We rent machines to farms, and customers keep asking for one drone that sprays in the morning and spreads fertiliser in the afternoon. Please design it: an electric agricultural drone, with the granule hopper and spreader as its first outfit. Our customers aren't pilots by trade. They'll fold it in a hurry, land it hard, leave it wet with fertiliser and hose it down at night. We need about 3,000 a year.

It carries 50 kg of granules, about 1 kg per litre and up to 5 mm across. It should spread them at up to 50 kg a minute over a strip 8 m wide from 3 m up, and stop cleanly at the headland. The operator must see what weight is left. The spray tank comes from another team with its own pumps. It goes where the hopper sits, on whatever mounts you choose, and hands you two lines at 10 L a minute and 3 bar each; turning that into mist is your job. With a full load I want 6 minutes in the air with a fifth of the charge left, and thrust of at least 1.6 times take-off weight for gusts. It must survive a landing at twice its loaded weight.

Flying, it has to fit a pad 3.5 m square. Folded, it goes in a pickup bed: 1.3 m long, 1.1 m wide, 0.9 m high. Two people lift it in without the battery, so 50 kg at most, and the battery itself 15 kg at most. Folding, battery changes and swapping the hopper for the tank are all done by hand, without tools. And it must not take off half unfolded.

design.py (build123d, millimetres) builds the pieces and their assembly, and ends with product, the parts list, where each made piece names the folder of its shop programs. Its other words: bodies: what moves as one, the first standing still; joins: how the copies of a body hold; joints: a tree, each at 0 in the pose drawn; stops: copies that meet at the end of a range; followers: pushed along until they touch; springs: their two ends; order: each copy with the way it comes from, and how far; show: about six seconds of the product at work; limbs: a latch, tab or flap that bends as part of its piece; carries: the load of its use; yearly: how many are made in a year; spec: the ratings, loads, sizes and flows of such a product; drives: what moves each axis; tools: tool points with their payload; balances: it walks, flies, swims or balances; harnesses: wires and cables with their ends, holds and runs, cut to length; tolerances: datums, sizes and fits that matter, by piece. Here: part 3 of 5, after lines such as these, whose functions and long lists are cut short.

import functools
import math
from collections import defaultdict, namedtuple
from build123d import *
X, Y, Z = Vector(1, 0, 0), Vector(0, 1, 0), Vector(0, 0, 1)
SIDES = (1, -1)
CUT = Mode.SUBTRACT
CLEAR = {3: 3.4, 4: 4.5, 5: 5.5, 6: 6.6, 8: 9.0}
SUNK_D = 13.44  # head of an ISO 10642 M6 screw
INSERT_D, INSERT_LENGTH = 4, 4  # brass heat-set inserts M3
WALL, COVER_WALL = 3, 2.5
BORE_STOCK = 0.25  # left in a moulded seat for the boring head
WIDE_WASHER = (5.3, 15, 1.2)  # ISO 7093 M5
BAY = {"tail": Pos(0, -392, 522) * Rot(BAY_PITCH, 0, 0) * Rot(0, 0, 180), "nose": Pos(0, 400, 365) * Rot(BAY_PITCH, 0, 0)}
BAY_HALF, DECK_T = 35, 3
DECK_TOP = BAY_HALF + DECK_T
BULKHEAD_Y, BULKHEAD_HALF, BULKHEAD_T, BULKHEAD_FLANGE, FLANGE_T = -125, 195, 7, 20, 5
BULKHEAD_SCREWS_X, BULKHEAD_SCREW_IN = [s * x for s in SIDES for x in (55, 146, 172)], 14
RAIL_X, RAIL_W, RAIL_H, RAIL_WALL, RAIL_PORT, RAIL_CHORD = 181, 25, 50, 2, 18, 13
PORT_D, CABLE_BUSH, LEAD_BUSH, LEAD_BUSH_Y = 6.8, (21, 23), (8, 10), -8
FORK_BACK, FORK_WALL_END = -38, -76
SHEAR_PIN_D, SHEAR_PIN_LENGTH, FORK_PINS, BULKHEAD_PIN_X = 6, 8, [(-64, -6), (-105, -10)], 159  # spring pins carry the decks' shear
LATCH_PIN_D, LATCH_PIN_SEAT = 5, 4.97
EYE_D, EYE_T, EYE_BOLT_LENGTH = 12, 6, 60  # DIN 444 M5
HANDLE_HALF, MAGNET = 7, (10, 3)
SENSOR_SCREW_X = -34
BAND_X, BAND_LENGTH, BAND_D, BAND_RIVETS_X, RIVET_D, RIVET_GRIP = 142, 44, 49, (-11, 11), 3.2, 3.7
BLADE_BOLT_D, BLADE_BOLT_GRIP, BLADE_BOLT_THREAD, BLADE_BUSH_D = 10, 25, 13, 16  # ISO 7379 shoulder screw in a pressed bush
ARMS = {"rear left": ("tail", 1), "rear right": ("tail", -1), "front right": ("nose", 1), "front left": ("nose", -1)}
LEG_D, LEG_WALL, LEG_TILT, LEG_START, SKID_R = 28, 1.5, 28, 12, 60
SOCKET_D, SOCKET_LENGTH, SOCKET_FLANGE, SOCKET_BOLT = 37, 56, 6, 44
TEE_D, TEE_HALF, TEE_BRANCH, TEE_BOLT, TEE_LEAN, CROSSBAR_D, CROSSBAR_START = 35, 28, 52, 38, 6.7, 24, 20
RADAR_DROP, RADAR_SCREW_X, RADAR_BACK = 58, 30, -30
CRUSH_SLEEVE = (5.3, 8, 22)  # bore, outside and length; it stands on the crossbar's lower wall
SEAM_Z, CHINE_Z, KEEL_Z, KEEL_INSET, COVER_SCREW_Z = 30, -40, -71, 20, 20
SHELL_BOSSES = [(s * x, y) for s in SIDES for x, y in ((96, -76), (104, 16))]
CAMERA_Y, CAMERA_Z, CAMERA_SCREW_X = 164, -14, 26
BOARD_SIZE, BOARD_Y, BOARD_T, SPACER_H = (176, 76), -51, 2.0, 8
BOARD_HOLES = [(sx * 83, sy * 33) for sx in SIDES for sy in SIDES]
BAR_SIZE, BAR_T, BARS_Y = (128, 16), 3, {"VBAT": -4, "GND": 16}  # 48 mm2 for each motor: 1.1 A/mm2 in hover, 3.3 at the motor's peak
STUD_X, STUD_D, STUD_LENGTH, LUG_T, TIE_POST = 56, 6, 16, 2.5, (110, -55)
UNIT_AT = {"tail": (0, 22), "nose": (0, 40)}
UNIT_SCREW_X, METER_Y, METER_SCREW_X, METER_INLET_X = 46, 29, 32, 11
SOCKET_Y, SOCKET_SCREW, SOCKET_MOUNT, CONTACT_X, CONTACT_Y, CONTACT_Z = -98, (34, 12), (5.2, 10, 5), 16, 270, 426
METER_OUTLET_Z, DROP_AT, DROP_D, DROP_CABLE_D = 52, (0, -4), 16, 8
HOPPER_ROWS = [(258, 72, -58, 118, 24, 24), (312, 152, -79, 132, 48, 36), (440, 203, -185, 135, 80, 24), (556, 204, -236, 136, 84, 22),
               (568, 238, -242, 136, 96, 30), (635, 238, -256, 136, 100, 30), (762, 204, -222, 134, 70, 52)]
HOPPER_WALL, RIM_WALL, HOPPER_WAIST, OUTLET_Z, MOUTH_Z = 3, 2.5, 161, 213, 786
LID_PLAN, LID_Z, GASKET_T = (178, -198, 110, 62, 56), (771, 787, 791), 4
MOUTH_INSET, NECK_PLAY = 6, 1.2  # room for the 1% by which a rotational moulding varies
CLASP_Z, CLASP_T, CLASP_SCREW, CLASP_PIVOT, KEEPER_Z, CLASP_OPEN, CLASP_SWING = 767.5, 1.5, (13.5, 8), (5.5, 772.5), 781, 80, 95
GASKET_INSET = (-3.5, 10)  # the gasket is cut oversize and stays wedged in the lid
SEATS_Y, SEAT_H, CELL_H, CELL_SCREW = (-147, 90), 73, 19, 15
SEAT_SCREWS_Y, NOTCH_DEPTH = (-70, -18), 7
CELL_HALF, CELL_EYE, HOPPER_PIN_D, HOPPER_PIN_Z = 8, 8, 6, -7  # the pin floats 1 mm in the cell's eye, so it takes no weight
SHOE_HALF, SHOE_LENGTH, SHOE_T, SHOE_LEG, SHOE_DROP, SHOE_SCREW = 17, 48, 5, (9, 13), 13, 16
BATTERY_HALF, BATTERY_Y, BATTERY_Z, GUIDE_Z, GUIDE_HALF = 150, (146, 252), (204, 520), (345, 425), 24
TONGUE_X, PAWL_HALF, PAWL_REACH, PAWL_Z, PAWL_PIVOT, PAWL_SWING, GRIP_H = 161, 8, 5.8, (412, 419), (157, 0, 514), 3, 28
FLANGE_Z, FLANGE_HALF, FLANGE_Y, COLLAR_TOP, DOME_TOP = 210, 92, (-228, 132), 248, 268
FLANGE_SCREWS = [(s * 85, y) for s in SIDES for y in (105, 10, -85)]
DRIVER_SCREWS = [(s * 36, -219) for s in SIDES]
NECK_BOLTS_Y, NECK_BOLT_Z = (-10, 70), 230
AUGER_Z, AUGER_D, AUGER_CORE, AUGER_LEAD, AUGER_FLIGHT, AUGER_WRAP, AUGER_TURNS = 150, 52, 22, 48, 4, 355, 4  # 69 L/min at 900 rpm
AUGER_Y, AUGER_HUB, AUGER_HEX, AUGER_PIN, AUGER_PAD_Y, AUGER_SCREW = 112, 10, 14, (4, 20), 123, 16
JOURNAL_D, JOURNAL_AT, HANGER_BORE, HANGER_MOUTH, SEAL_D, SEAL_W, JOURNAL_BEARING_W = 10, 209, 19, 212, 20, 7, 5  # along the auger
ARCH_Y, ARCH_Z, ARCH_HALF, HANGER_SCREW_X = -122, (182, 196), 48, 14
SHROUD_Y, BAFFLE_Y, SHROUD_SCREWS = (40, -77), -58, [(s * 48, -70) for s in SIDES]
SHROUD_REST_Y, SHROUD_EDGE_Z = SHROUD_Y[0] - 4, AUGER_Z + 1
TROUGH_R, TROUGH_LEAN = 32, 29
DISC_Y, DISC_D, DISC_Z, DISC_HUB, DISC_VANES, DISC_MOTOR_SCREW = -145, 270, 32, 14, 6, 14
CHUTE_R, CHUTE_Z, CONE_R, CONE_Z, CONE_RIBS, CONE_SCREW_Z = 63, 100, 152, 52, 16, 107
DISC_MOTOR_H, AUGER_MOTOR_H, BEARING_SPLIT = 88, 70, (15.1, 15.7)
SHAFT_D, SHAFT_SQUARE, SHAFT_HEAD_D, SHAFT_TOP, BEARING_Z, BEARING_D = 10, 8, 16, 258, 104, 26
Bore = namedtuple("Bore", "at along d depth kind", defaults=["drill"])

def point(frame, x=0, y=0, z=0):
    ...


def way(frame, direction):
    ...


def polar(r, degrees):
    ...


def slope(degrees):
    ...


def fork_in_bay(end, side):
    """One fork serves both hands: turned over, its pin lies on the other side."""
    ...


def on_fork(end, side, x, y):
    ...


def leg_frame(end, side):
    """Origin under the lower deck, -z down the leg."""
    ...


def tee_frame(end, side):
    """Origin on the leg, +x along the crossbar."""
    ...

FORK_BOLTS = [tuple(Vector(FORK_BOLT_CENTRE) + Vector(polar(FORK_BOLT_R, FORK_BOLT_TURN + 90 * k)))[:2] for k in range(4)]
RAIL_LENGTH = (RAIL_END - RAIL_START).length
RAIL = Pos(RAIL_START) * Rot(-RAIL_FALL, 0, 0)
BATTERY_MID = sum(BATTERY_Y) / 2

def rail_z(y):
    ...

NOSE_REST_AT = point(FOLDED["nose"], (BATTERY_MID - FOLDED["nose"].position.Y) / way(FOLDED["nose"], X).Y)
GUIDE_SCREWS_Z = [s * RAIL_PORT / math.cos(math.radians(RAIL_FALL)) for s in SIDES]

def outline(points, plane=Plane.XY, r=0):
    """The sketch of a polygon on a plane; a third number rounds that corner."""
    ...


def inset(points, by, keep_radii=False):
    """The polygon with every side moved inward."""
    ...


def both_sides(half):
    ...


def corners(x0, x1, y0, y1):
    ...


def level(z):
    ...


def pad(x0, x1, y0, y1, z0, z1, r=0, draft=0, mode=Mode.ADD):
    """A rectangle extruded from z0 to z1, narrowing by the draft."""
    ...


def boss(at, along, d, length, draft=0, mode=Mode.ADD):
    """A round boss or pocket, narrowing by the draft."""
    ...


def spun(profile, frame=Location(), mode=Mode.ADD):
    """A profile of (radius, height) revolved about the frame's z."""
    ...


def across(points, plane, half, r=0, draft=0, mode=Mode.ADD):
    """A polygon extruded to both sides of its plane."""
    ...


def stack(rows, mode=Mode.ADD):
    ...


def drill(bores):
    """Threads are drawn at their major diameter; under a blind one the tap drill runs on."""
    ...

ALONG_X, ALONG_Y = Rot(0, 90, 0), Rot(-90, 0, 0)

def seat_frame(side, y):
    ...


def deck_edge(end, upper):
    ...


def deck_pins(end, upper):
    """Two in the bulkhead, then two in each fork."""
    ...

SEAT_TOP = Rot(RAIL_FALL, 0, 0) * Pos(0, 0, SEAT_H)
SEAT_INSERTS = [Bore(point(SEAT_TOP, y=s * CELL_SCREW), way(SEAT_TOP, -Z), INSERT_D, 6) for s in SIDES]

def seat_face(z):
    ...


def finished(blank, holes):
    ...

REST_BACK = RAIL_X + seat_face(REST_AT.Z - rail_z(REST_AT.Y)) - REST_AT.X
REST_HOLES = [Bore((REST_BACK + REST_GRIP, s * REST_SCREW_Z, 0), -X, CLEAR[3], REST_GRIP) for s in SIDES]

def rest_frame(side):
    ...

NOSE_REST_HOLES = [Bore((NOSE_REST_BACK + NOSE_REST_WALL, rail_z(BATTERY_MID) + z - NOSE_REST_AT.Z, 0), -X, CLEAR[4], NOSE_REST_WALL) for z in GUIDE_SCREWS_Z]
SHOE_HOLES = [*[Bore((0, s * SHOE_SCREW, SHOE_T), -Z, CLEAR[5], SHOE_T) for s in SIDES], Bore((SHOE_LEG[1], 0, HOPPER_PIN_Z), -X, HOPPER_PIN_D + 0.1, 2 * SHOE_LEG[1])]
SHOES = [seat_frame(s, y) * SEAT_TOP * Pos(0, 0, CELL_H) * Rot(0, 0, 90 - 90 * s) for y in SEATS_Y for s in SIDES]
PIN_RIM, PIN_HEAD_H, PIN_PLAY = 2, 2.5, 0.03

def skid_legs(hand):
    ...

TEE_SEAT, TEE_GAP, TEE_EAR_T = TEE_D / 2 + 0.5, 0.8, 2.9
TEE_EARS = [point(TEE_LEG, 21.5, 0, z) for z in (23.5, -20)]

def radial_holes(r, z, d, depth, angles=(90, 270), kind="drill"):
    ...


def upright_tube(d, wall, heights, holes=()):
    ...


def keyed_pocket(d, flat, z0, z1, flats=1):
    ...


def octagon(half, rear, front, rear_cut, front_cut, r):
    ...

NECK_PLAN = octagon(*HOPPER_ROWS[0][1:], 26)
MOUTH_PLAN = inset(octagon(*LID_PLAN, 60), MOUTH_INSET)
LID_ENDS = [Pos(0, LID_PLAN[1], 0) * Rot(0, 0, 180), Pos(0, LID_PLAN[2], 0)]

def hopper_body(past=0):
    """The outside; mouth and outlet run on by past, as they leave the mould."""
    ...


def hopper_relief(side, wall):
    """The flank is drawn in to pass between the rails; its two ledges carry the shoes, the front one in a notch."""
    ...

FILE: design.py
def hopper_room():
    """The rows of the outside, moved inward square to each facet."""
    rows, inner = hopper_body(1), []
    for k, (z, plan) in enumerate(rows):
        (z0, below), (z1, above) = rows[max(k - 1, 0)], rows[min(k + 1, len(rows) - 1)]
        normals = [(Vector(b[:2]) - Vector(a[:2])).normalized().cross(Z) for a, b in zip(plan, [*plan[1:], plan[0]])]
        leans = [math.atan2((Vector(b[:2]) - Vector(a[:2])).dot(n), z1 - z0) for a, b, n in zip(below, above, normals)]
        lift = HOPPER_WALL * math.sin(max(leans, key=abs))
        wall = HOPPER_WALL if 0 < k < len(rows) - 1 else RIM_WALL
        moves = [(wall - lift * math.sin(t)) / math.cos(t) for t in leans]
        moved = []
        for i, (x, y, r) in enumerate(plan):
            m, n, a, b = normals[i - 1], normals[i], moves[i - 1], moves[i]
            det = m.cross(n).Z
            moved.append((x - (a * n.Y - b * m.Y) / det, y - (b * m.X - a * n.X) / det, r - (a + b) / 2))
        inner.append((z + lift, moved))
    return inner


def hopper_solid(rows, wall=0):
    with BuildPart() as solid:
        stack(rows)
        land = inset([(*p, 4) for p in corners(-22, 22, -16, 14)], wall / 2)
        for f in LID_ENDS:  # a level land for each clasp
            loft([outline(inset(land, -spread), Plane(f).offset(CLASP_Z - wall - down)) for spread, down in ((7, 9), (0, 0))], ruled=True)
        add([hopper_relief(s, wall) for s in SIDES], mode=CUT)
    return solid.part


NECK_X = HOPPER_ROWS[0][1]
NECK_HOLES = [Bore((s * (NECK_X + 6), y, NECK_BOLT_Z), -X * s, CLEAR[5], 11) for s in SIDES for y in NECK_BOLTS_Y]
CLASP_INSERTS = [Bore(point(f, s * CLASP_SCREW[0], CLASP_SCREW[1], CLASP_Z), -Z, INSERT_D, INSERT_LENGTH) for f in LID_ENDS for s in SIDES]
HOPPER_HOLES = [*NECK_HOLES, *CLASP_INSERTS, *[Bore(point(f, *hole.at), Z, CLEAR[5], HOPPER_WALL + 1) for f in SHOES for hole in SHOE_HOLES[:2]]]


def make_hopper():
    with BuildPart() as hopper:
        add(hopper_solid(hopper_body()))
        add(hopper_solid(hopper_room(), HOPPER_WALL), mode=CUT)
        drill(HOPPER_HOLES)
    return hopper.part


LID_SIDES, LID_RIB = [Pos(s * LID_PLAN[0], sum(LID_PLAN[1:3]) / 2, 0) * Rot(0, 0, -90 * s) for s in SIDES], 3.4


def make_lid():
    plan, (rim, edge, top), w = octagon(*LID_PLAN, 60), LID_Z, COVER_WALL
    with BuildPart() as lid:
        stack([(rim, plan), (edge, inset(plan, 0.3)), (top, inset(plan, 3))])
        stack([(top, inset(plan, 26)), (top - 4, inset(plan, 32))], CUT)
        with BuildPart(mode=CUT):
            stack([(rim, inset(plan, w)), (edge - 1, inset(plan, w + 0.3)), (top - w, inset(plan, 4.2))])
            stack([(top - w, inset(plan, 25)), (top - w - 4, inset(plan, 31))], CUT)
        for f in LID_ENDS + LID_SIDES:  # ribs that centre it on the mouth
            for s in SIDES:
                extrude(outline(corners(s * 50 - 0.7, s * 50 + 0.7, -LID_RIB, -2.4), Plane(f).offset(rim)), edge - rim + 2, taper=-0.8)
        for f in LID_ENDS:  # a ribbed keeper for each clasp, and ribs that guard it
            for x in (-4, 0, 4):
                extrude(outline(corners(x - 1.1, x + 1.1, -1.5, CLASP_PIVOT[0] + 0.6), Plane(f).offset(rim)), KEEPER_Z - rim, taper=1)
            for s in SIDES:
                extrude(outline(corners(s * 36 - 1.5, s * 36 + 1.5, -1.5, 7), Plane(f).offset(rim)), edge - rim, taper=1.5)
    return lid.part


def make_lid_gasket():
    with BuildPart() as gasket:
        extrude(outline(inset(MOUTH_PLAN, GASKET_INSET[0])), GASKET_T)
        extrude(outline(inset(MOUTH_PLAN, GASKET_INSET[1])), GASKET_T, mode=CUT)
    return gasket.part


def make_clasp_base():
    y, z = CLASP_PIVOT
    with BuildPart() as base:
        pad(-17.5, 17.5, y - 3, 13.5, CLASP_Z, CLASP_Z + CLASP_T, r=2)
        for s in SIDES:
            across([(y - 3, CLASP_Z, 0), (y - 3, z + 3, 2.5), (y + 3, z + 3, 2.5), (y + 5, CLASP_Z, 0)], Plane.YZ.offset(9 * s), 0.9)
            boss((9 * s, y, z), -X * s, 2.5, 3)
        drill([Bore((s * CLASP_SCREW[0], CLASP_SCREW[1], CLASP_Z), Z, CLEAR[3], CLASP_T) for s in SIDES])
    return base.part


def make_clasp_loop():
    """It snaps over the lid's keeper, past its pivot, and the gasket keeps it there."""
    y, z = CLASP_PIVOT
    with BuildPart() as loop:
        across([(y - 2.8, z - 2.8, 2.6), (y + 2.8, z - 2.8, 2.6), (y + 2.8, KEEPER_Z + 1, 1), (y + 7, KEEPER_Z + 5, 0.5), (y + 5.5, KEEPER_Z + 6.5, 0.5), (y + 1.5, KEEPER_Z + 2.5, 1),
                (y - 3.5, KEEPER_Z + 2.5, 1)], Plane.YZ, 8)
        pad(-6, 6, 0, 15, CLASP_Z, KEEPER_Z, mode=CUT)
        boss((-9, y, z), X, 2.56, 18, mode=CUT)
    return loop.part


# Spreader

FLANGE_PLAN = both_sides([(50, FLANGE_Y[0], 20), (FLANGE_HALF, -175, 40), (FLANGE_HALF, FLANGE_Y[1], 16)])
DISC_AXIS = Pos(0, DISC_Y, 0)
DISC_MOTOR_SCREWS = [(sx * DISC_MOTOR_SCREW, sy * DISC_MOTOR_SCREW) for sx in SIDES for sy in SIDES]
AUGER_SCREWS = [(sx * AUGER_SCREW, sy * AUGER_SCREW) for sx in SIDES for sy in SIDES]
AUGER_PAD = Pos(0, AUGER_PAD_Y, AUGER_Z) * ALONG_Y
AUGER_AXIS = Pos(0, 0, AUGER_Z) * ALONG_Y * Rot(0, 0, 90)
AUGER = Location(Plane((0, AUGER_Y, AUGER_Z), x_dir=Z, z_dir=-Y))
CONE_ANGLES = (45, 135, 225, 315)


def spreader_top_moulding():
    with BuildPart() as top:
        extrude(outline(FLANGE_PLAN, level(FLANGE_Z)), WALL)
        stack([(FLANGE_Z + WALL, inset(NECK_PLAN, -2.7 - NECK_PLAY)), (COLLAR_TOP, inset(NECK_PLAN, -2.3 - NECK_PLAY))])
        spun([(0, FLANGE_Z), (68, FLANGE_Z), (66, DOME_TOP - 12, 6), (48, DOME_TOP, 6), (0, DOME_TOP)], DISC_AXIS)
        spun([(0, FLANGE_Z), (65, FLANGE_Z), (63, DOME_TOP - 14), (47, DOME_TOP - WALL), (0, DOME_TOP - WALL)], DISC_AXIS, CUT)
        stack([(FLANGE_Z + WALL, inset(NECK_PLAN, 0.8 - NECK_PLAY)), (COLLAR_TOP, inset(NECK_PLAN, 0.2 - NECK_PLAY))], CUT)
        for s in SIDES:  # the bolts draw the neck's flat walls onto these lands
            for y in NECK_BOLTS_Y:
                land = [(NECK_X - 0.75, FLANGE_Z + WALL), (NECK_X - 0.3, NECK_BOLT_Z + 8), (NECK_X + 2, COLLAR_TOP - 1), (NECK_X + 2, FLANGE_Z + WALL)]
                across([(s * x, z) for x, z in land], Plane.XZ.offset(-y), 6)
        extrude(outline(inset(NECK_PLAN, 4), level(FLANGE_Z)), WALL, mode=CUT)
        drill([Bore((*p, FLANGE_Z), Z, CLEAR[4], WALL) for p in FLANGE_SCREWS + DRIVER_SCREWS + SHROUD_SCREWS])
        drill([Bore((x, y + DISC_Y, DOME_TOP), -Z, d, WALL) for x, y, d in [(0, 0, 22.2), *[(*p, CLEAR[4]) for p in DISC_MOTOR_SCREWS]]])
    return top.part


def make_spreader_top():
    return finished(spreader_top_moulding(), NECK_HOLES)


def vee_half(r, z):
    """The half width, at a height, of a vee that touches a circle round the auger."""
    return r / math.cos(math.radians(TROUGH_LEAN)) + (z - AUGER_Z) * slope(TROUGH_LEAN)


def shroud_tunnel():
    front, rear = SHROUD_Y
    with BuildPart() as tunnel:
        spun([(0, rear), (TROUGH_R + 0.9, rear), (TROUGH_R - 0.3, front), (0, front)], AUGER_AXIS)
    return tunnel.part


def shroud_moulding():
    """A roof over the last two and a half turns and a baffle above it, so that granules pass only while the auger turns"""
    front, rear = SHROUD_Y
    baffle = Plane.XZ.offset(-BAFFLE_Y)
    vee = both_sides([(vee_half(TROUGH_R - 0.4, z), z) for z in (AUGER_Z, FLANGE_Z)])
    r = TROUGH_R
    with BuildPart() as shroud:
        spun([(0, rear), (r + 3.4, rear), (r + 3.7, BAFFLE_Y), (r + 2.7, front), (0, front)], AUGER_AXIS)
        across([(rear, AUGER_Z + 0.3), (BAFFLE_Y, AUGER_Z), (front, SHROUD_EDGE_Z), (front, CHUTE_Z), (rear, CHUTE_Z)], Plane.YZ, 2 * r, mode=CUT)
        extrude(outline(vee, baffle), WALL)
        for x, _ in SHROUD_SCREWS:
            extrude(outline(corners(x - 7, x + 7, FLANGE_Z - WALL - 0.1, FLANGE_Z), baffle.offset(WALL)), BAFFLE_Y - WALL - rear, taper=0.6)
        add(shroud_tunnel(), mode=CUT)
    return shroud.part


SHROUD_HOLES = [Bore((*p, FLANGE_Z), -Z, CLEAR[4], WALL) for p in SHROUD_SCREWS]


def make_auger_shroud():
    return finished(shroud_moulding(), SHROUD_HOLES)


def trough_form(wall):
    """A round-bottomed vee that opens into the upright chute."""
    r = TROUGH_R + WALL - wall
    apex, half = AUGER_Z - r / math.sin(math.radians(TROUGH_LEAN)), vee_half(r, FLANGE_Z)
    with BuildPart() as form:
        across([(-half, FLANGE_Z), (0, apex, r), (half, FLANGE_Z)], Plane.XZ, 150)
        plan = both_sides([(50, DISC_Y + 10, 0), (76, -70, 20), (76, AUGER_PAD_Y - 2, 8)])
        stack([(FLANGE_Z, inset(plan, wall)), (CHUTE_Z, inset(plan, wall + 2))], Mode.INTERSECT)
        boss((0, DISC_Y, CHUTE_Z), Z, 2 * (CHUTE_R - wall), FLANGE_Z - CHUTE_Z, draft=-2.5)
    return form.part


TROUGH_HOLES = [Bore(Vector(h.at) + Y * DISC_Y, *h[1:]) for h in radial_holes(CHUTE_R + 1, CONE_SCREW_Z, INSERT_D, 6, CONE_ANGLES)]
AUGER_INSERTS = [Bore(point(AUGER_PAD, *p), -Y, INSERT_D, 8) for p in AUGER_SCREWS]
BEARING_SEAT = Bore((0, DISC_Y, BEARING_Z + 9), -Z, BEARING_D - 0.08, 9, "bore")
HANGER_INSERTS = [Bore((s * HANGER_SCREW_X, ARCH_Y, ARCH_Z[1]), -Z, INSERT_D, 10) for s in SIDES]
TROUGH_RIBS_Y = (85, 45, -15, -50)


def arch_opening():
    with BuildPart() as opening:
        pad(-ARCH_HALF, ARCH_HALF, ARCH_Y - 6.3, ARCH_Y + 6.3, CHUTE_Z, ARCH_Z[0], draft=1)
    return opening.part


def trough_moulding():
    with BuildPart() as insert_pad:
        pad(CHUTE_R - 4.2, CHUTE_R - 1, -4.5, 4.5, CHUTE_Z, CHUTE_Z + 13, draft=2)
    with BuildPart() as trough:
        extrude(outline(FLANGE_PLAN, level(FLANGE_Z)), -WALL)
        add(trough_form(0))
        for y in TROUGH_RIBS_Y:
            stack([(z, corners(-half, half, y - t, y + t)) for z, half, t in ((AUGER_Z, vee_half(TROUGH_R + 2, AUGER_Z), 0.7), (FLANGE_Z - WALL, FLANGE_HALF - 3, 1.25))])
        boss(AUGER_PAD.position, -Y, 58, 4, draft=-10)
        add(trough_form(WALL), mode=CUT)
        for s in SIDES:  # ledges under the shroud's free end
            stack([(z, corners(s * x, s * vee_half(TROUGH_R + 1, z), SHROUD_REST_Y - t, SHROUD_REST_Y + t))
                   for z, x, t in ((AUGER_Z - 9, TROUGH_R, 1.2), (SHROUD_EDGE_Z - 0.1, TROUGH_R + 0.2, 1))])
        pad(-CHUTE_R + 1.5, CHUTE_R - 1.5, DISC_Y - 1.8, DISC_Y + 1.8, CHUTE_Z, BEARING_Z + 6, draft=1)  # spider for the disc's bearing
        boss((0, DISC_Y, CHUTE_Z), Z, 33, BEARING_Z + 9 - CHUTE_Z, draft=1)
        spun([(0, CHUTE_Z), (11, CHUTE_Z), (11, BEARING_Z), (12.6, BEARING_Z), (12.75, BEARING_Z + 8.2), (13.5, BEARING_Z + 9), (0, BEARING_Z + 9)], DISC_AXIS, CUT)
        stack([(z, corners(-half, half, ARCH_Y - t, ARCH_Y + t)) for z, half, t in ((CHUTE_Z, 57, 2.3), (ARCH_Z[1], 61.5, 1.4))])  # the auger discharges under this arch
        add(arch_opening(), mode=CUT)
        for hole in HANGER_INSERTS:
            boss((*hole.at[:2], ARCH_Z[0]), Z, 9, ARCH_Z[1] - ARCH_Z[0], draft=1)
        drill([Bore((*p, FLANGE_Z), -Z, CLEAR[4], WALL) for p in FLANGE_SCREWS + DRIVER_SCREWS])
        drill([Bore(AUGER_PAD.position, -Y, 20.2, 8), *AUGER_INSERTS, *HANGER_INSERTS])
        with Locations(DISC_AXIS), PolarLocations(0, len(CONE_ANGLES), CONE_ANGLES[0]):
            add(insert_pad.part)
    return trough.part


def make_spreader_trough():
    return finished(trough_moulding(), [BEARING_SEAT, *TROUGH_HOLES])


JOURNAL_END = HANGER_MOUTH + SEAL_W + JOURNAL_BEARING_W
JOURNAL = [(JOURNAL_D / 2 - 0.5, JOURNAL_END + 0.5), (JOURNAL_D / 2, JOURNAL_END), (JOURNAL_D / 2, JOURNAL_AT), (AUGER_HEX * 0.6, JOURNAL_AT)]
AUGER_BORE = Bore((0, 0, 0), Z, 10, 22, "ream")
AUGER_PINS = [Bore((0, AUGER_HEX / 2, z), -Y, AUGER_PIN[0], AUGER_HEX) for z in (AUGER_HUB - AUGER_PIN[0] / 2, AUGER_HUB + AUGER_TURNS * AUGER_LEAD + AUGER_PIN[0] / 2)]


def hexagon(flats, turn=0):
    return [polar(flats / math.sqrt(3), turn + 60 * k) for k in range(6)]


def make_auger_shaft():
    """The segments lie between two spring pins; the first also passes through the motor's shaft"""
    with BuildPart() as shaft:
        extrude(outline(hexagon(AUGER_HEX)), JOURNAL[0][1])
        spun([*JOURNAL, (JOURNAL[-1][0], JOURNAL[0][1])], mode=CUT)
        drill([AUGER_BORE, *AUGER_PINS])
    return shaft.part


def wound(section):
    """A section of (radius, height) swept along the middle of a segment's flight."""
    rise = AUGER_LEAD - AUGER_FLIGHT - 0.4
    foot = (AUGER_LEAD - rise) / 2
    with BuildPart() as turn:
        with BuildLine():
            Helix(rise * 360 / AUGER_WRAP, rise, AUGER_CORE / 2, center=(0, 0, foot))
        sweep(outline([(r, z + foot) for r, z in section], Plane.XZ), is_frenet=True)
    return turn.part


def make_auger_segment():
    """One right-handed turn of the feed screw. It clears the trough by 6, more than a granule"""
    r, tip, t, far = AUGER_CORE / 2, AUGER_D / 2, AUGER_FLIGHT / 2, AUGER_LEAD
    side = [(r - 1.5, far), (r - 0.5, far), (r, t), (tip - 0.1, t - 0.6)]
    with BuildPart() as segment:
        add(wound([*side, (tip, 0), *[(x, -z) for x, z in side[::-1]]]))
        pad(-AUGER_D, AUGER_D, -AUGER_D, AUGER_D, 0, AUGER_LEAD, mode=Mode.INTERSECT)
        spun([(0, 0), (r - 1, 0), (r - 0.75, far / 2), (r - 1, far), (0, far)], Rot(0, 0, AUGER_WRAP + 2))
        stack([(z, hexagon(AUGER_HEX + play, 30)) for z, play in ((0, 0.55), (far / 2, 0.05), (far, 0.55))], CUT)
    return segment.part


HANGER_BACK, HANGER_FOOT = JOURNAL_END + 4, ARCH_Z[1] - AUGER_Z
HANGER_HOLES = [Bore((HANGER_FOOT + WALL, s * HANGER_SCREW_X, AUGER_Y - ARCH_Y), -X, CLEAR[3], WALL) for s in SIDES]
HANGER_SEATS = [Bore((0, 0, HANGER_MOUTH), Z, d - 0.08, depth, "bore") for d, depth in ((HANGER_BORE, SEAL_W + JOURNAL_BEARING_W), (SEAL_D, SEAL_W))]


def hanger_moulding():
    """A blind cup for the auger's seal and bearing, hung from the arch"""
    r, seal, step = HANGER_BORE / 2 - BORE_STOCK, SEAL_D / 2 - BORE_STOCK, HANGER_MOUTH + SEAL_W
    stem = [p[::-1] for p in both_sides([(6, 8), (6, HANGER_FOOT - 16), (19, HANGER_FOOT - 2), (19, HANGER_FOOT + 1)])]
    with BuildPart() as hanger:
        spun([(0, HANGER_MOUTH), (r + 3, HANGER_MOUTH), (r + 3.2, JOURNAL_END), (r + 3.1, HANGER_BACK), (0, HANGER_BACK)], Rot(0, 0, 180))
        stack([(JOURNAL_END, stem), (HANGER_BACK, inset(stem, 0.07))])
        pad(HANGER_FOOT - 0.05, HANGER_FOOT + WALL, -20, 20, JOURNAL_END, AUGER_Y - ARCH_Y + 5, draft=0.6)
        boss((HANGER_FOOT - 1, 0, AUGER_Y - DISC_Y), X, 2 * HOOD_R + 2, WALL + 2, mode=CUT)  # the bearing hood passes here
        spun([(0, HANGER_MOUTH), (seal + 0.7, HANGER_MOUTH), (seal + 0.1, HANGER_MOUTH + 1), (seal, step), (r + 0.1, step), (r, JOURNAL_END), (r - 1.3, JOURNAL_END),
              (r - 1.4, JOURNAL_END + 1.5), (0, JOURNAL_END + 1.5)], mode=CUT)
    return hanger.part


def make_auger_hanger():
    return finished(hanger_moulding(), HANGER_SEATS + HANGER_HOLES)


HOOD_R, HOOD_Z, HOOD_H = 19.5, BEARING_Z + 7, 19
HOOD_SEAT = Bore((0, 0, HOOD_Z + HOOD_H), -Z, SHAFT_HEAD_D - 0.08, 6, "bore")

def bearing_hood_moulding():
    """It turns with the disc's shaft, laps the bearing's boss and throws the granules off it"""
    r = SHAFT_HEAD_D / 2 - BORE_STOCK
    wall = [(r + 0.7, HOOD_H), (r + 2.4, HOOD_H), (r + 2.5, 15), (HOOD_R - 0.1, 5), (HOOD_R, 0), (HOOD_R - 2.2, 0), (HOOD_R - 2.3, 4), (r + 0.1, 14), (r, HOOD_H - 0.7)]
    with BuildPart() as hood:
        spun([(x, HOOD_Z + z) for x, z in wall])
    return hood.part


def make_bearing_hood():
    return finished(bearing_hood_moulding(), [HOOD_SEAT])


CONE_HOLES = radial_holes(CHUTE_R + 5, CONE_SCREW_Z, CLEAR[3], 6, CONE_ANGLES)


def cone_moulding():
    r, top = CHUTE_R + 0.55, CHUTE_Z + 14
    with BuildPart() as rib:
        across([(r + 3, CHUTE_Z - 5), (r + 3, top - 1), (r + 5, top - 1), (r + 6, CHUTE_Z - 2), (CONE_R - 1.5, CONE_Z + 5.5), (CONE_R - 1, CONE_Z + 1.5)], Plane.XZ, 1)
    with BuildPart() as cone:
        spun([(r + 0.75, top), (r + 3.4, top), (r + 3.7, CHUTE_Z - 3.5), (CONE_R, CONE_Z + 2.5), (CONE_R, CONE_Z), (CONE_R - 1, CONE_Z), (r + 2, CHUTE_Z - 5.5), (r - 3, CHUTE_Z - 2.5),
              (r - 3, CHUTE_Z), (r, CHUTE_Z)])
        with PolarLocations(0, CONE_RIBS, 5):
            add(rib.part)
    return cone.part


def make_spreader_cone():
    return finished(cone_moulding(), CONE_HOLES)


def make_spreader_disc():
    floor = DISC_Z + WALL
    with BuildPart() as disc:
        boss((0, 0, DISC_Z), Z, DISC_D, WALL)
        boss((0, 0, floor), Z, SHAFT_D + 7, DISC_HUB, draft=1)
        with BuildSketch(level(floor)):
            with PolarLocations(DISC_D / 4 + 8, DISC_VANES):
                Rectangle(DISC_D / 2 - 20, 2.6)
        extrude(amount=15, taper=1)
        keyed_pocket(SHAFT_D + 0.1, SHAFT_SQUARE / 2 + 0.05, floor, floor + DISC_HUB, flats=4)
        boss((0, 0, DISC_Z), Z, CLEAR[5], WALL, mode=CUT)
    return disc.part


SHAFT_END = DISC_Z + WALL
SHAFT_PROFILE = [(SHAFT_D / 2 - 0.5, SHAFT_END), (SHAFT_D / 2, SHAFT_END + 0.5), (SHAFT_D / 2, BEARING_Z + 8), (6.5, BEARING_Z + 8), (SHAFT_HEAD_D / 2, BEARING_Z + 11), (SHAFT_HEAD_D / 2, SHAFT_TOP)]
SHAFT_HOLES = [Bore((0, 0, SHAFT_END), Z, 5, 10, "blind tap"), Bore((0, 0, SHAFT_TOP), -Z, 8, 20, "ream"), Bore((SHAFT_HEAD_D / 2, 0, SHAFT_TOP - 9), -X, 5, 6, "tap")]


def make_disc_shaft():
    with BuildPart() as shaft:
        spun([(0, SHAFT_TOP), (0, SHAFT_END), *SHAFT_PROFILE])
        with BuildSketch(level(SHAFT_END)):  # the square that drives the disc
            Circle(SHAFT_D)
            Rectangle(SHAFT_SQUARE, SHAFT_SQUARE, mode=CUT)
        extrude(amount=DISC_HUB + 1, mode=CUT)
        drill(SHAFT_HOLES)
    return shaft.part


def make_disc_motor():
    with BuildPart() as motor:
        spun([(4, -2.5), (11, -2.5), (11, 0), (27, 0), (27, 62), (25, 63), (25, DISC_MOTOR_H, 4), (15, DISC_MOTOR_H), (14, DISC_MOTOR_H + 14, 2), (0, DISC_MOTOR_H + 14), (0, 50), (4, 50)])
        boss((0, 0, DISC_MOTOR_H + 7), -X, 10, 25)  # gland
        drill([Bore((*p, 0), Z, 4, 9) for p in DISC_MOTOR_SCREWS])
    return motor.part


def make_auger_motor():
    with BuildPart() as motor:
        pad(-21, 21, -21, 21, 0, 4, r=4)
        spun([(0, -5), (10, -5), (10, 0), (18, 0), (18, 32), (17, 33), (17, AUGER_MOTOR_H, 3), (0, AUGER_MOTOR_H)])
        drill([Bore((0, 0, -5), Z, 10, 35), *[Bore((*p, 0), Z, CLEAR[3], 4) for p in AUGER_SCREWS]])
    return motor.part


def make_auger_motor_shaft():
    with BuildPart() as shaft:
        boss((0, 0, -30), Z, AUGER_BORE.d - PIN_PLAY, 60)
        boss((-6, 0, AUGER_Y - AUGER_PAD_Y - AUGER_PINS[0].at[2]), X, AUGER_PIN[0], 12, mode=CUT)
    return shaft.part


def make_spreader_driver():
    y = FLANGE_Y[0] - 1
    with BuildPart() as driver:
        pad(-46, 46, y - 30, y, 165, 242)
        fillet(driver.edges(), 5)
        pad(-47, 47, y - 24, y - 22, 164, 243, r=0.5)  # seam of the cover
        pad(12, 58, y - 36, y - 6, 170, 204, r=3)  # terminal box
        pad(-44, 44, y - 2, y + 15, FLANGE_Z + WALL, FLANGE_Z + WALL + 4, r=3)
        drill([Bore((*p, FLANGE_Z), Z, CLEAR[4], 10) for p in DRIVER_SCREWS])
    return driver.part


# Electrics

def make_board():
    with BuildPart() as board:
        with BuildSketch():
            Rectangle(*BOARD_SIZE)
            with Locations(*BOARD_HOLES):
                Circle(1.6, mode=CUT)
        extrude(amount=BOARD_T)
    return board.part


def make_bus_bar():
    with BuildPart() as bar:
        with BuildSketch():
            RectangleRounded(*BAR_SIZE, BAR_T)
            with GridLocations(STUD_X, 0, 3, 1):
                Circle(STUD_D / 2, mode=CUT)
        extrude(amount=BAR_T)
    return bar.part


def make_stud():
    r = STUD_D / 2
    with BuildPart() as stud:
        spun([(0, 0), (r, 0), (r, STUD_LENGTH - 0.6), (r - 0.6, STUD_LENGTH), (0, STUD_LENGTH)])
    return stud.part


def make_nut_cap():
    with BuildPart() as cap:
        boss((0, 0, 0), Z, 13.5, 12)
        fillet(cap.edges().sort_by(Axis.Z)[-1], 1.5)
        with BuildSketch():
            RegularPolygon(5, 6, major_radius=False)
        extrude(amount=11, mode=CUT)
    return cap.part


def make_battery():
    (y0, y1), (z0, z1), half = BATTERY_Y, BATTERY_Z, BATTERY_HALF
    with BuildPart() as battery:
        pad(-half, half, y0, y1, z0, z1, r=8)
        with BuildSketch(level(z0 + 22)):  # cooling grooves
            with Locations((0, BATTERY_MID)):
                with GridLocations(2 * half, 24, 2, 4):
                    Rectangle(8, 12)
                with GridLocations(22, y1 - y0, 13, 2):
                    Rectangle(11, 8)
        extrude(amount=240, mode=CUT)
        tongue = both_sides([(GUIDE_HALF - 4, GUIDE_Z[0] - 0.04), (GUIDE_HALF - 0.2, GUIDE_Z[0] + 8), (GUIDE_HALF - 0.2, z1)])
        across([(BATTERY_MID + y, z) for y, z in tongue], Plane.YZ, TONGUE_X)
        pad(-half - 1.5, half + 1.5, y0 - 1.5, y1 + 1.5, z0, z0 + 22, r=9)  # foot cap
        pad(-45, 45, y1 - 5, CONTACT_Y + 14, CONTACT_Z + 1, z1, r=4)
        for s in SIDES:
            across([(CONTACT_Y + y, CONTACT_Z + z) for y, z in both_sides([(3.5, 0), (1.5, 4), (1.5, 22)])], Plane.YZ.offset(s * CONTACT_X), 11.5, mode=CUT)
        handle = Plane.XZ.offset(-BATTERY_MID)
        across(both_sides([(80, z1, 0), (66, z1 + 44, 14)]), handle, 14)
        across(both_sides([(60, z1, 0), (52, z1 + GRIP_H, 8)]), handle, 14, mode=CUT)
        for s in SIDES:
            way_for_pawl = [(half - 1, PAWL_Z[0] - 7), (TONGUE_X + 1, PAWL_Z[0] - 7), (TONGUE_X + 1, z1 + 16), (50, z1 + 16), (50, z1), (half - 1, z1)]
            across([(s * x, z) for x, z in way_for_pawl], handle, PAWL_HALF + 0.1, mode=CUT)
            boss((s * PAWL_PIVOT[0], BATTERY_MID - 10, PAWL_PIVOT[2]), Y, 4, 20)
    return battery.part


def make_battery_pawl():
    """A sprung rocker: the hand that lifts the battery squeezes its trigger against the handle and draws the pawl in"""
    x, top, (sill, lintel) = TONGUE_X, BATTERY_Z[1], PAWL_Z
    trigger = top + GRIP_H - 8.1
    with BuildPart() as pawl:
        across([(x - 5, sill - 5), (x, sill - 5), (x + PAWL_REACH, lintel - 1), (x + PAWL_REACH, lintel), (x, lintel), (x, top + 6, 3), (56, top + 6, 3), (42, trigger, 3),
                (3, trigger), (3, trigger - 5), (39, trigger - 5, 3), (54, top, 3), (x - 8, top)], Plane.XZ, PAWL_HALF)
        boss(Vector(PAWL_PIVOT) - Y * 10, Y, 4.06, 20, mode=CUT)
    return pawl.part


SOCKET_FOOT = BAY["nose"] * Pos(0, SOCKET_Y, DECK_TOP)


def make_battery_socket():
    """Its foot floats on two rubber bushes on the nose deck; two pointed blades stand up into the battery"""
    with BuildPart() as socket:
        extrude(outline(corners(-43, 43, -4, 20), Plane(SOCKET_FOOT), 3), 5)
        extrude(outline(corners(-24, 24, -30, 18), Plane(SOCKET_FOOT), 3), 16)
        pad(-36, 36, CONTACT_Y - 12, CONTACT_Y + 12, CONTACT_Z - 30, CONTACT_Z, r=4)
        for s in SIDES:
            across([(CONTACT_Y + y, CONTACT_Z + z) for y, z in both_sides([(1.5, 0), (1.5, 17), (0.4, 20)])], Plane.YZ.offset(s * CONTACT_X), 10)
        drill([Bore(point(SOCKET_FOOT, s * SOCKET_SCREW[0], SOCKET_SCREW[1]), way(SOCKET_FOOT, Z), *SOCKET_MOUNT[1:]) for s in SIDES])
    return socket.part


def boxed_unit(half, depth, height, screw_x):
    """A sealed case with two lugs"""
    with BuildPart() as unit:
        pad(-half, half, -depth / 2, depth / 2, 0, height, r=4)
        chamfer(unit.edges().group_by(Axis.Z)[-1], 1.5)
        pad(-screw_x - 6, screw_x + 6, -7, 7, 0, 5, r=3)
        drill([Bore((s * screw_x, 0, 0), Z, CLEAR[3], 5) for s in SIDES])
    return unit.part


def make_camera():
    with BuildPart() as camera:
        add(boxed_unit(19, 24, 38, CAMERA_SCREW_X))
        spun([(0, 10), (10, 10), (10, 26), (8, 27), (0, 28)], Pos(0, 0, CAMERA_Z + BAY_HALF) * ALONG_Y)
    return camera.part


def make_flow_meter():
    """Two channels: couplings for the spray tank's hoses below, push-in outlets at the sides"""
    drop = -KEEL_Z - BAY_HALF + 2
    with BuildPart() as meter:
        add(boxed_unit(22, 22, METER_OUTLET_Z + 11, METER_SCREW_X))
        for s in SIDES:
            boss((s * METER_INLET_X, 0, 0), -Z, 14, drop)
            boss((s * 20, 0, METER_OUTLET_Z), X * s, 18, 5)
            drill([Bore((s * METER_INLET_X, 0, -drop), Z, 8, drop + METER_OUTLET_Z + 5), Bore((s * 25, 0, METER_OUTLET_Z), -X * s, 7.9, 14)])
    return meter.part


def make_radar():
    with BuildPart() as radar:
        spun([(0, 0), (52, 0), (52, -12), (49, -14), (48, -106, 14), (0, -106)], Pos(0, RADAR_BACK, 0))
        drill([Bore((s * RADAR_SCREW_X, 0, 0), -Z, 5, 12) for s in SIDES])
    return radar.part


# Standard parts

HEADS = {"Cap": {3: (5.5, 3, 2.5), 4: (7, 4, 3), 5: (8.5, 5, 4), 6: (10, 6, 5), 8: (13, 8, 6)},
         "Button": {3: (5.7, 1.65, 2), 4: (7.6, 2.2, 2.5), 5: (9.5, 2.75, 3), 6: (10.5, 3.3, 4)}}
STANDARD = {"Cap": "ISO4762", "Button": "ISO7380", "Set": "ISO4026", "Sunk": "ISO10642"}


def make_screw(kind, d, length):
    head, height, key = (d, 0, d / 2) if kind == "Set" else HEADS[kind][d]
    crown = {"Cap": [(head / 2, 0), (head / 2, 0.9 * height), (0.45 * head, height)], "Set": [],
             "Button": [(head / 2, 0), (head / 2, 0.15 * height), (0.45 * head, 0.4 * height), (0.22 * head, height)]}[kind]
    tip = [(0.38 * d, -length), (d / 2, 0.12 * d - length)]
    with BuildPart() as screw:
        spun([(0, -length), *tip, (d / 2, 0), *crown, (0, height)])
        with BuildSketch(level(height)):
            RegularPolygon(key / 2, 6, major_radius=False)
        extrude(amount=-(0.55 * height or 2), mode=CUT)
    return screw.part


def make_sunk_screw(length):
    with BuildPart() as screw:
        spun([(0, -length), (2.4, -length), (3, 0.6 - length), (3, 3 - SUNK_D / 2), (SUNK_D / 2, 0), (0, 0)])
        with BuildSketch():
            RegularPolygon(2, 6, major_radius=False)
        extrude(amount=-2.2, mode=CUT)
    return screw.part


def make_blade_bolt():
    r, end = (BLADE_BOLT_D - PIN_PLAY) / 2, -BLADE_BOLT_GRIP - BLADE_BOLT_THREAD
    with BuildPart() as bolt:
        spun([(0, end), (3.2, end), (4, end + 0.8), (4, -BLADE_BOLT_GRIP), (r, -BLADE_BOLT_GRIP), (r, 0), (8, 0), (8, 6.3), (7.3, 7), (0, 7)])
        with BuildSketch(level(7)):
            RegularPolygon(2.5, 6, major_radius=False)
        extrude(amount=-4, mode=CUT)
    return bolt.part


def make_eye_bolt():
    """DIN 444 M5, the eye at the origin and the shank along +y."""
    with BuildPart() as bolt:
        boss((-EYE_T / 2, 0, 0), X, EYE_D, EYE_T)
        boss((0, 0, 0), Y, 5, EYE_BOLT_LENGTH)
        boss((-EYE_T / 2, 0, 0), X, LATCH_PIN_D + 0.05, EYE_T, mode=CUT)
    return bolt.part


def make_nut(d, flats, height, collar=0):
    with BuildPart() as nut:
        with BuildSketch():
            RegularPolygon(flats / 2, 6, major_radius=False)
        extrude(amount=height)
        if collar:
            boss((0, 0, height), Z, 0.94 * flats, collar, draft=18)
        boss((0, 0, 0), Z, d, height + collar, mode=CUT)
    return nut.part


def make_ring(bore, d, height):
    return upright_tube(d, (d - bore) / 2, (height, 0))


def make_spacer(height):
    with BuildPart() as spacer:
        with BuildSketch():
            RegularPolygon(2.75, 6, major_radius=False)
        extrude(amount=height)
        boss((0, 0, 0), -Z, 3, 4)
        boss((0, 0, height), -Z, 3, 7, mode=CUT)
    return spacer.part


def make_dowel(d, length):
    with BuildPart() as pin:
        boss((0, 0, 0), Z, d, length)
        chamfer(pin.edges().filter_by(GeomType.CIRCLE), 0.4)
    return pin.part


def make_magnet():
    with BuildPart() as magnet:
        boss((0, 0, 0), Z, *MAGNET)
    return magnet.part


def make_teeter_stop():
    with BuildPart() as stop:
        boss((0, 0, 0), -Z, 8, 5, draft=7.5)
    return stop.part


def make_rivet():
    r, h = RIVET_D / 2, 0.6 * RIVET_D
    head = [(r, 0), (1.75 * r, 0), (1.4 * r, 0.6 * h), (0.6 * r, 0.94 * h), (0, h)]
    with BuildPart() as rivet:
        spun([*[(x, -RIVET_GRIP - z) for x, z in head[::-1]], *head])
    return rivet.part


def make_lead_bush():
    bore, r = (d / 2 for d in LEAD_BUSH)
    with BuildPart() as bush:
        spun([(bore, -RAIL_CHORD), (r, -RAIL_CHORD), (r, 0), (r + 2.5, 0), (r + 2.5, 1), (bore, 1)])
    return bush.part


def make_grommet():
    with BuildPart() as grommet:
        r, bore = DROP_D / 2, DROP_CABLE_D / 2 + 0.2
        spun([(bore, -2), (r + 2.5, -2), (r + 2.5, 0), (r, 0), (r, DECK_T), (r + 2.5, DECK_T), (r + 2.5, DECK_T + 2), (bore, DECK_T + 2)])
    return grommet.part


def make_load_cell():
    with BuildPart() as cell:
        pad(-12, 12, -20, 20, 0, 4, r=5)
        across(both_sides([(CELL_HALF, 4, 0), (CELL_HALF, CELL_H, 2)]), Plane.XZ, 9)
        drill([Bore((-CELL_HALF, 0, CELL_H + HOPPER_PIN_Z), X, CELL_EYE, 2 * CELL_HALF), *[Bore((0, s * CELL_SCREW, 0), Z, CLEAR[3], 4) for s in SIDES]])
    return cell.part


def make_hopper_pin():
    r, grip = HOPPER_PIN_D / 2, 2 * SHOE_LEG[1]
    with BuildPart() as pin:
        spun([(0, -grip - 5), (r - 1, -grip - 5), (r, -grip - 4), (r, 0), (5, 0), (5, 2), (3, 5), (3, 15), (5, 18), (5, 20, 1), (0, 20)])
        with Locations((r - 0.9, 0, -grip - 1.5)):
            Sphere(1.5)
    return pin.part


def make_arm_sensor():
    with BuildPart() as sensor:
        pad(-42, -17, FORK_BACK + 6, FORK_BACK + 10.5, -6, 6)
        drill([Bore((SENSOR_SCREW_X, FORK_BACK + 6, 0), Y, 3, 4.5)])
    return sensor.part


# Assembly: every copy with its place, its body and its step
# Every screw that has no lock nut is set with medium threadlocker

places, bodies = defaultdict(list), defaultdict(list, frame=[])
joins, joints, stops, drives, followers, springs, limbs = [], [], [], [], [], [], []


def numbers(vector):
    return [round(v, 5) for v in Vector(vector)]


def facing(frame, at, out):
    """The place of a screw, nut or washer whose +z points along out."""
    return frame * Location(Plane(Vector(at), z_dir=out))


class Bench:
    """A run of assembly steps: the aircraft itself, or a group that is built aside."""

    def __init__(self, body="frame", steps=None):
        self.steps, self.body = [] if steps is None else steps, body

    def copy(self, piece, place, body=None):
        places[piece].append(place)
        name = f"{piece}-{len(places[piece])}"
        bodies[body or self.body].append(name)
        return name

    def step(self, names, direction, travel):
        self.steps.append({"put": names, "from": numbers(direction), "travel": travel})

    def put(self, piece, place, side=Z, travel=60, body=None):
        """side: where it comes from, in its own frame."""
        name = self.copy(piece, place, body)
        self.step([name], way(place, side), travel)
        return name

    def fasten(self, piece, frame, spots, out, body=None, travel=None, singly=False):
        names = [self.copy(piece, facing(frame, at, out), body) for at in spots]
        for batch in [[name] for name in names] if singly else [names]:
            self.step(batch, way(frame, out), travel or (float(piece.rpartition("x")[2]) + 2 if "screw" in piece else 10))
        return names

    def press(self, piece, host, frame, spots, out, travel=None, body=None):
        joins.extend([name, host, "press"] for name in self.fasten(piece, frame, spots, out, body, travel))

    def set_inserts(self, host, frame, holes, sunk=0):
        for hole in holes:
            self.press("Insert", host, frame, [Vector(hole.at) + hole.along * sunk], -hole.along)

    def fasten_holes(self, piece, frame, holes, sunk=0):
        for hole in holes:
            self.fasten(piece, frame, [Vector(hole.at) + hole.along * sunk], -hole.along)

    def bring(self, name, group, direction, travel=80):
        self.steps.append({"group": name, "steps": group.steps})
        self.step(["@" + name], direction, travel)


def hinge(name, on, moves, frame, at, axis, **more):
    joints.append({"name": name, "type": "hinge", "on": on, "moves": moves, "at": numbers(point(frame, *at)), "axis": numbers(way(frame, axis)), **more})


def slide(name, on, moves, frame, at, axis, **more):
    hinge(name, on, moves, frame, at, axis, type="slide", **more)


def flexing(name, copy, frame, box, at, axis, most):
    """What lies in the box of a springy piece bends about its root."""
    limbs.append({"name": name, "of": copy, "box": box, "at": numbers(point(frame, *at)), "axis": numbers(way(frame, axis)), "range": [0, most]})


def fit_motor(bench, name, pieces, frames, side, travel, rated, peak, rpm, hand=1):
    pair = [bench.copy(pieces[0], frames[0]), bench.copy(pieces[1], frames[1], name)]
    bench.step(pair, way(frames[0], side), travel)
    hinge(name, bench.body, name, frames[0], (0, 0, 0), Z * hand)
    drives.append({"joint": name, "by": pair, "rated": rated, "peak": peak, "speed": 6 * rpm})


def fit_deck(bench, end, upper):
    bay, s = BAY[end], 1 if upper else -1
    bench.put(f"{end.title()} {'upper' if upper else 'lower'} deck", bay * Pos(0, 0, BAY_HALF if upper else -DECK_TOP), Z * s)
    bench.fasten("Button screw M5x8", bay, [(x, deck_edge(end, upper) + BULKHEAD_SCREW_IN, s * DECK_TOP) for x in BULKHEAD_SCREWS_X], Z * s)


def pin_deck(bench, end, upper):
    s, k = 1 if upper else -1, list(BAY).index(end)
    pins = bench.fasten("Shear pin", BAY[end], [(*p, s * (DECK_TOP - SHEAR_PIN_LENGTH)) for p in deck_pins(end, upper)], Z * s)
    hosts = (f"Bulkhead-{k + 1}", f"Hinge fork-{2 * k + 1}", f"Hinge fork-{2 * k + 2}")
    joins.extend([pin, hosts[n // 2], "press"] for n, pin in enumerate(pins))


def build_frame(bench):
    for end, turn, y, out in (("tail", 0, -BULKHEAD_T, -Y), ("nose", 180, RAIL_LENGTH + BULKHEAD_T, Y)):
        bulkhead = bench.put("Bulkhead", BAY[end] * Pos(0, BULKHEAD_Y, 0) * Rot(0, turn, 0), Y)
        bench.press("Cable bush", bulkhead, RAIL, [Vector(s * RAIL_X, y, 0) - out * BULKHEAD_T for s in SIDES], out)
        if end == "tail":
            for s in SIDES:
                bench.put("Side rail", Pos(s * RAIL_X, 0, 0) * RAIL, Y)
        bench.fasten("Cap screw M8x25", RAIL, [(sx * RAIL_X, y, sz * RAIL_PORT) for sx in SIDES for sz in SIDES], out)
    for end in BAY:
        fit_deck(bench, end, False)
    for end, side in ARMS.values():
        fork = BAY[end] * fork_in_bay(end, side)
        bench.put("Hinge fork", fork, X)
        bench.fasten("Button screw M6x10", BAY[end], [(*on_fork(end, side, *FORK_BOLTS[0]), -DECK_TOP)], -Z)
        bench.put("Arm sensor", fork, Y)
        bench.fasten("Button screw M3x10", fork, [(SENSOR_SCREW_X, FORK_BACK, 0)], -Y)
    for end in BAY:
        pin_deck(bench, end, False)


def cross_bolt(bench, frame, x, z, half):
    bench.fasten("Cap screw M4x45", frame, [(x, half, z)], Y * math.copysign(1, half))
    bench.fasten("Lock nut M4", frame, [(x, -half, z)], -Y * math.copysign(1, half))


def build_gear(bench):
    gear = Bench()
    bars = {end: Pos(0, *tuple(tee_frame(end, 1).position)[1:]) for end in BAY}
    gear.put("Right skid", Location())
    for hand in SIDES:
        for end, side in skid_legs(hand):
            gear.put("Right tee shell", tee_frame(end, side), -Y, 25)
            if hand > 0:
                gear.put(f"{end.title()} crossbar", bars[end], -X)
        if hand < 0:
            gear.put("Left skid", Location(), Y, 30)
        for end, side in skid_legs(hand):
            gear.put("Left tee shell", tee_frame(end, side), Y, 25)
            for x in (0, TEE_BOLT):
                cross_bolt(gear, tee_frame(end, side), x, 0, -side * TEE_SEAT)
            for piece, s in (("Button screw M3x10", -side), ("Lock nut M3", side)):
                gear.fasten(piece, tee_frame(end, side), [p + Y * s * TEE_EAR_T for p in TEE_EARS], Y * s)
    for end, side in ARMS.values():
        leg = leg_frame(end, side)
        gear.put("Leg socket", leg)
        cross_bolt(gear, leg, 0, -SOCKET_BOLT, -side * (SOCKET_D / 2 - 0.55))
    bench.bring("landing gear", gear, way(BAY["nose"], -Z))
    for end, side in ARMS.values():
        bench.fasten("Cap screw M6x16", BAY[end], [(*on_fork(end, side, *p), -DECK_TOP - SOCKET_FLANGE) for p in FORK_BOLTS[1:]], -Z, singly=True)
    bench.put("Radar bracket", bars["nose"], -Z, 20)
    bench.put("Radar", bars["nose"] * Pos(0, 0, -RADAR_DROP), -Z, 20)
    foot = -math.sqrt((CROSSBAR_D / 2 - LEG_WALL) ** 2 - (CRUSH_SLEEVE[1] / 2) ** 2)
    bench.fasten("Crush sleeve", bars["nose"], [(s * RADAR_SCREW_X, 0, foot) for s in SIDES], Z, travel=25)
    bench.fasten("Cap screw M5x80", bars["nose"], [(s * RADAR_SCREW_X, 0, foot + CRUSH_SLEEVE[2]) for s in SIDES], Z)


def board_frame(end):
    return BAY[end] * Pos(0, BOARD_Y, SPACER_H - BAY_HALF)


def build_board(end):
    """Studs are pressed into the bus bars, and these are reflowed onto the board with its other parts"""
    group = Bench()
    board = group.put("Connection board", board_frame(end))
    for net, y in BARS_Y.items():
        studded, place = Bench(), board_frame(end) * Pos(0, y, BOARD_T)
        bar = studded.put("Bus bar", place)
        joins.extend([studded.put("Stud", place * Pos(k * STUD_X, 0, 0), -Z, 20), bar, "press"] for k in (-1, 0, 1))
        group.bring(f"{end} {net} bar", studded, way(place, Z), 20)
        joins.append([bar, board, "solder"])
    return group


def bolt_lugs(bench, end, x):
    over_lugs = [(x, y, BOARD_T + BAR_T + LUG_T) for y in BARS_Y.values()]
    nuts, caps = (bench.fasten(piece, board_frame(end), over_lugs, Z, travel=12) for piece in ("Lock nut M6", "Nut cap"))
    joins.extend([cap, nut, "press"] for cap, nut in zip(caps, nuts))


def fit_unit(bench, piece, place, screw_x):
    bench.put(piece, place, Z, 80)
    bench.fasten("Button screw M3x8", place, [(s * screw_x, 0, 5) for s in SIDES], Z)


METER = BAY["tail"] * Pos(0, METER_Y, -BAY_HALF)
CAMERA = BAY["nose"] * Pos(0, CAMERA_Y, -BAY_HALF)
UNIT = {end: BAY[end] * Pos(*UNIT_AT[end], DECK_TOP) for end in BAY}


def build_bay(bench, end):
    bay, board = BAY[end], board_frame(end)
    bench.put("Grommet", bay * Pos(*DROP_AT, -DECK_TOP))
    bench.put(f"{end.title()} shell", bay, Y, 300)
    bench.fasten("Button screw M3x8", bay, [(*p, -DECK_TOP - COVER_WALL) for p in SHELL_BOSSES], -Z, travel=45)
    bench.fasten("Spacer", board, [(*p, -SPACER_H) for p in BOARD_HOLES], Z)
    bench.fasten("Tie post", bay, both_sides([(*TIE_POST, -BAY_HALF)]), Z)
    bench.bring(f"{end} board", build_board(end), way(board, Z), 60)
    bench.fasten("Button screw M3x8", board, [(*p, BOARD_T) for p in BOARD_HOLES], Z)
    if end == "tail":
        fit_unit(bench, "Flow meter", METER, METER_SCREW_X)
    else:
        fit_unit(bench, "Camera", CAMERA, CAMERA_SCREW_X)
    fit_deck(bench, end, True)
    pin_deck(bench, end, True)
    bench.fasten("Button screw M6x10", bay, [(*on_fork(end, s, *p), DECK_TOP) for s in SIDES for p in FORK_BOLTS], Z)
    bench.fasten("Button screw M3x8", bay, both_sides([(*TIE_POST, DECK_TOP)]), Z)
    fit_unit(bench, "Radio unit" if end == "tail" else "Flight controller", UNIT[end], UNIT_SCREW_X)
    if end == "nose":
        bench.put("Battery socket", Location())
        for piece, z, out in (("Socket mount", 0, Z), ("Wide washer M5", 5, Z), ("Button screw M5x10", 5 + WIDE_WASHER[2], Z)):
            bench.fasten(piece, SOCKET_FOOT, [(s * SOCKET_SCREW[0], SOCKET_SCREW[1], z) for s in SIDES], out)
        for supplied in BAY:
            bolt_lugs(bench, supplied, 0)


def build_rail_fittings(bench):
    for k, (y, s) in enumerate([(y, s) for y in SEATS_Y for s in SIDES], 1):
        place, group = seat_frame(s, y), Bench()
        bench.press("Lead bush", f"Side rail-{SIDES.index(s) + 1}", place, [(0, LEAD_BUSH_Y, RAIL_H / 2)], Z, 20)
        group.set_inserts(group.put("Hopper seat", place), place, SEAT_INSERTS)
        if y == SEATS_Y[0]:
            rest = rest_frame(s)
            group.put("Tail arm rest", rest, X)
            group.fasten("Cap screw M3x40", rest, [hole.at for hole in REST_HOLES], X)
            group.fasten("Lock nut M3", rest, [(REST_BACK - WALL, hole.at[1], 0) for hole in REST_HOLES], -X, travel=6)
        bench.bring(f"seat {k}", group, way(place, Z), 60)
        for face in SIDES:
            bench.fasten("Button screw M4x10", place, [(face * (seat_face(RAIL_PORT) + 0.03), v, RAIL_PORT) for v in SEAT_SCREWS_Y], X * face)
        joins.append([f"Hopper shoe-{k}", bench.put("Load cell", place * SEAT_TOP), "rests"])
        bench.fasten("Button screw M3x8", place * SEAT_TOP, [(0, v * CELL_SCREW, 4) for v in SIDES], Z)
    for s in SIDES:
        guide = Location(Plane((s * (RAIL_X - RAIL_W / 2), BATTERY_MID, rail_z(BATTERY_MID)), x_dir=-Y * s, z_dir=-X * s))
        joins.append(["Battery-1", bench.put("Battery guide", guide), "rests"])
        bench.fasten("Button screw M4x10", guide, [(0, z, 4) for z in GUIDE_SCREWS_Z], Z)
        rest = Location(Plane((s * NOSE_REST_AT.X, BATTERY_MID, NOSE_REST_AT.Z), x_dir=X * s, z_dir=-Y * s))
        bench.put("Nose arm rest", rest, X, 20)
        bench.fasten("Button screw M4x16", rest, [hole.at for hole in NOSE_REST_HOLES], X)
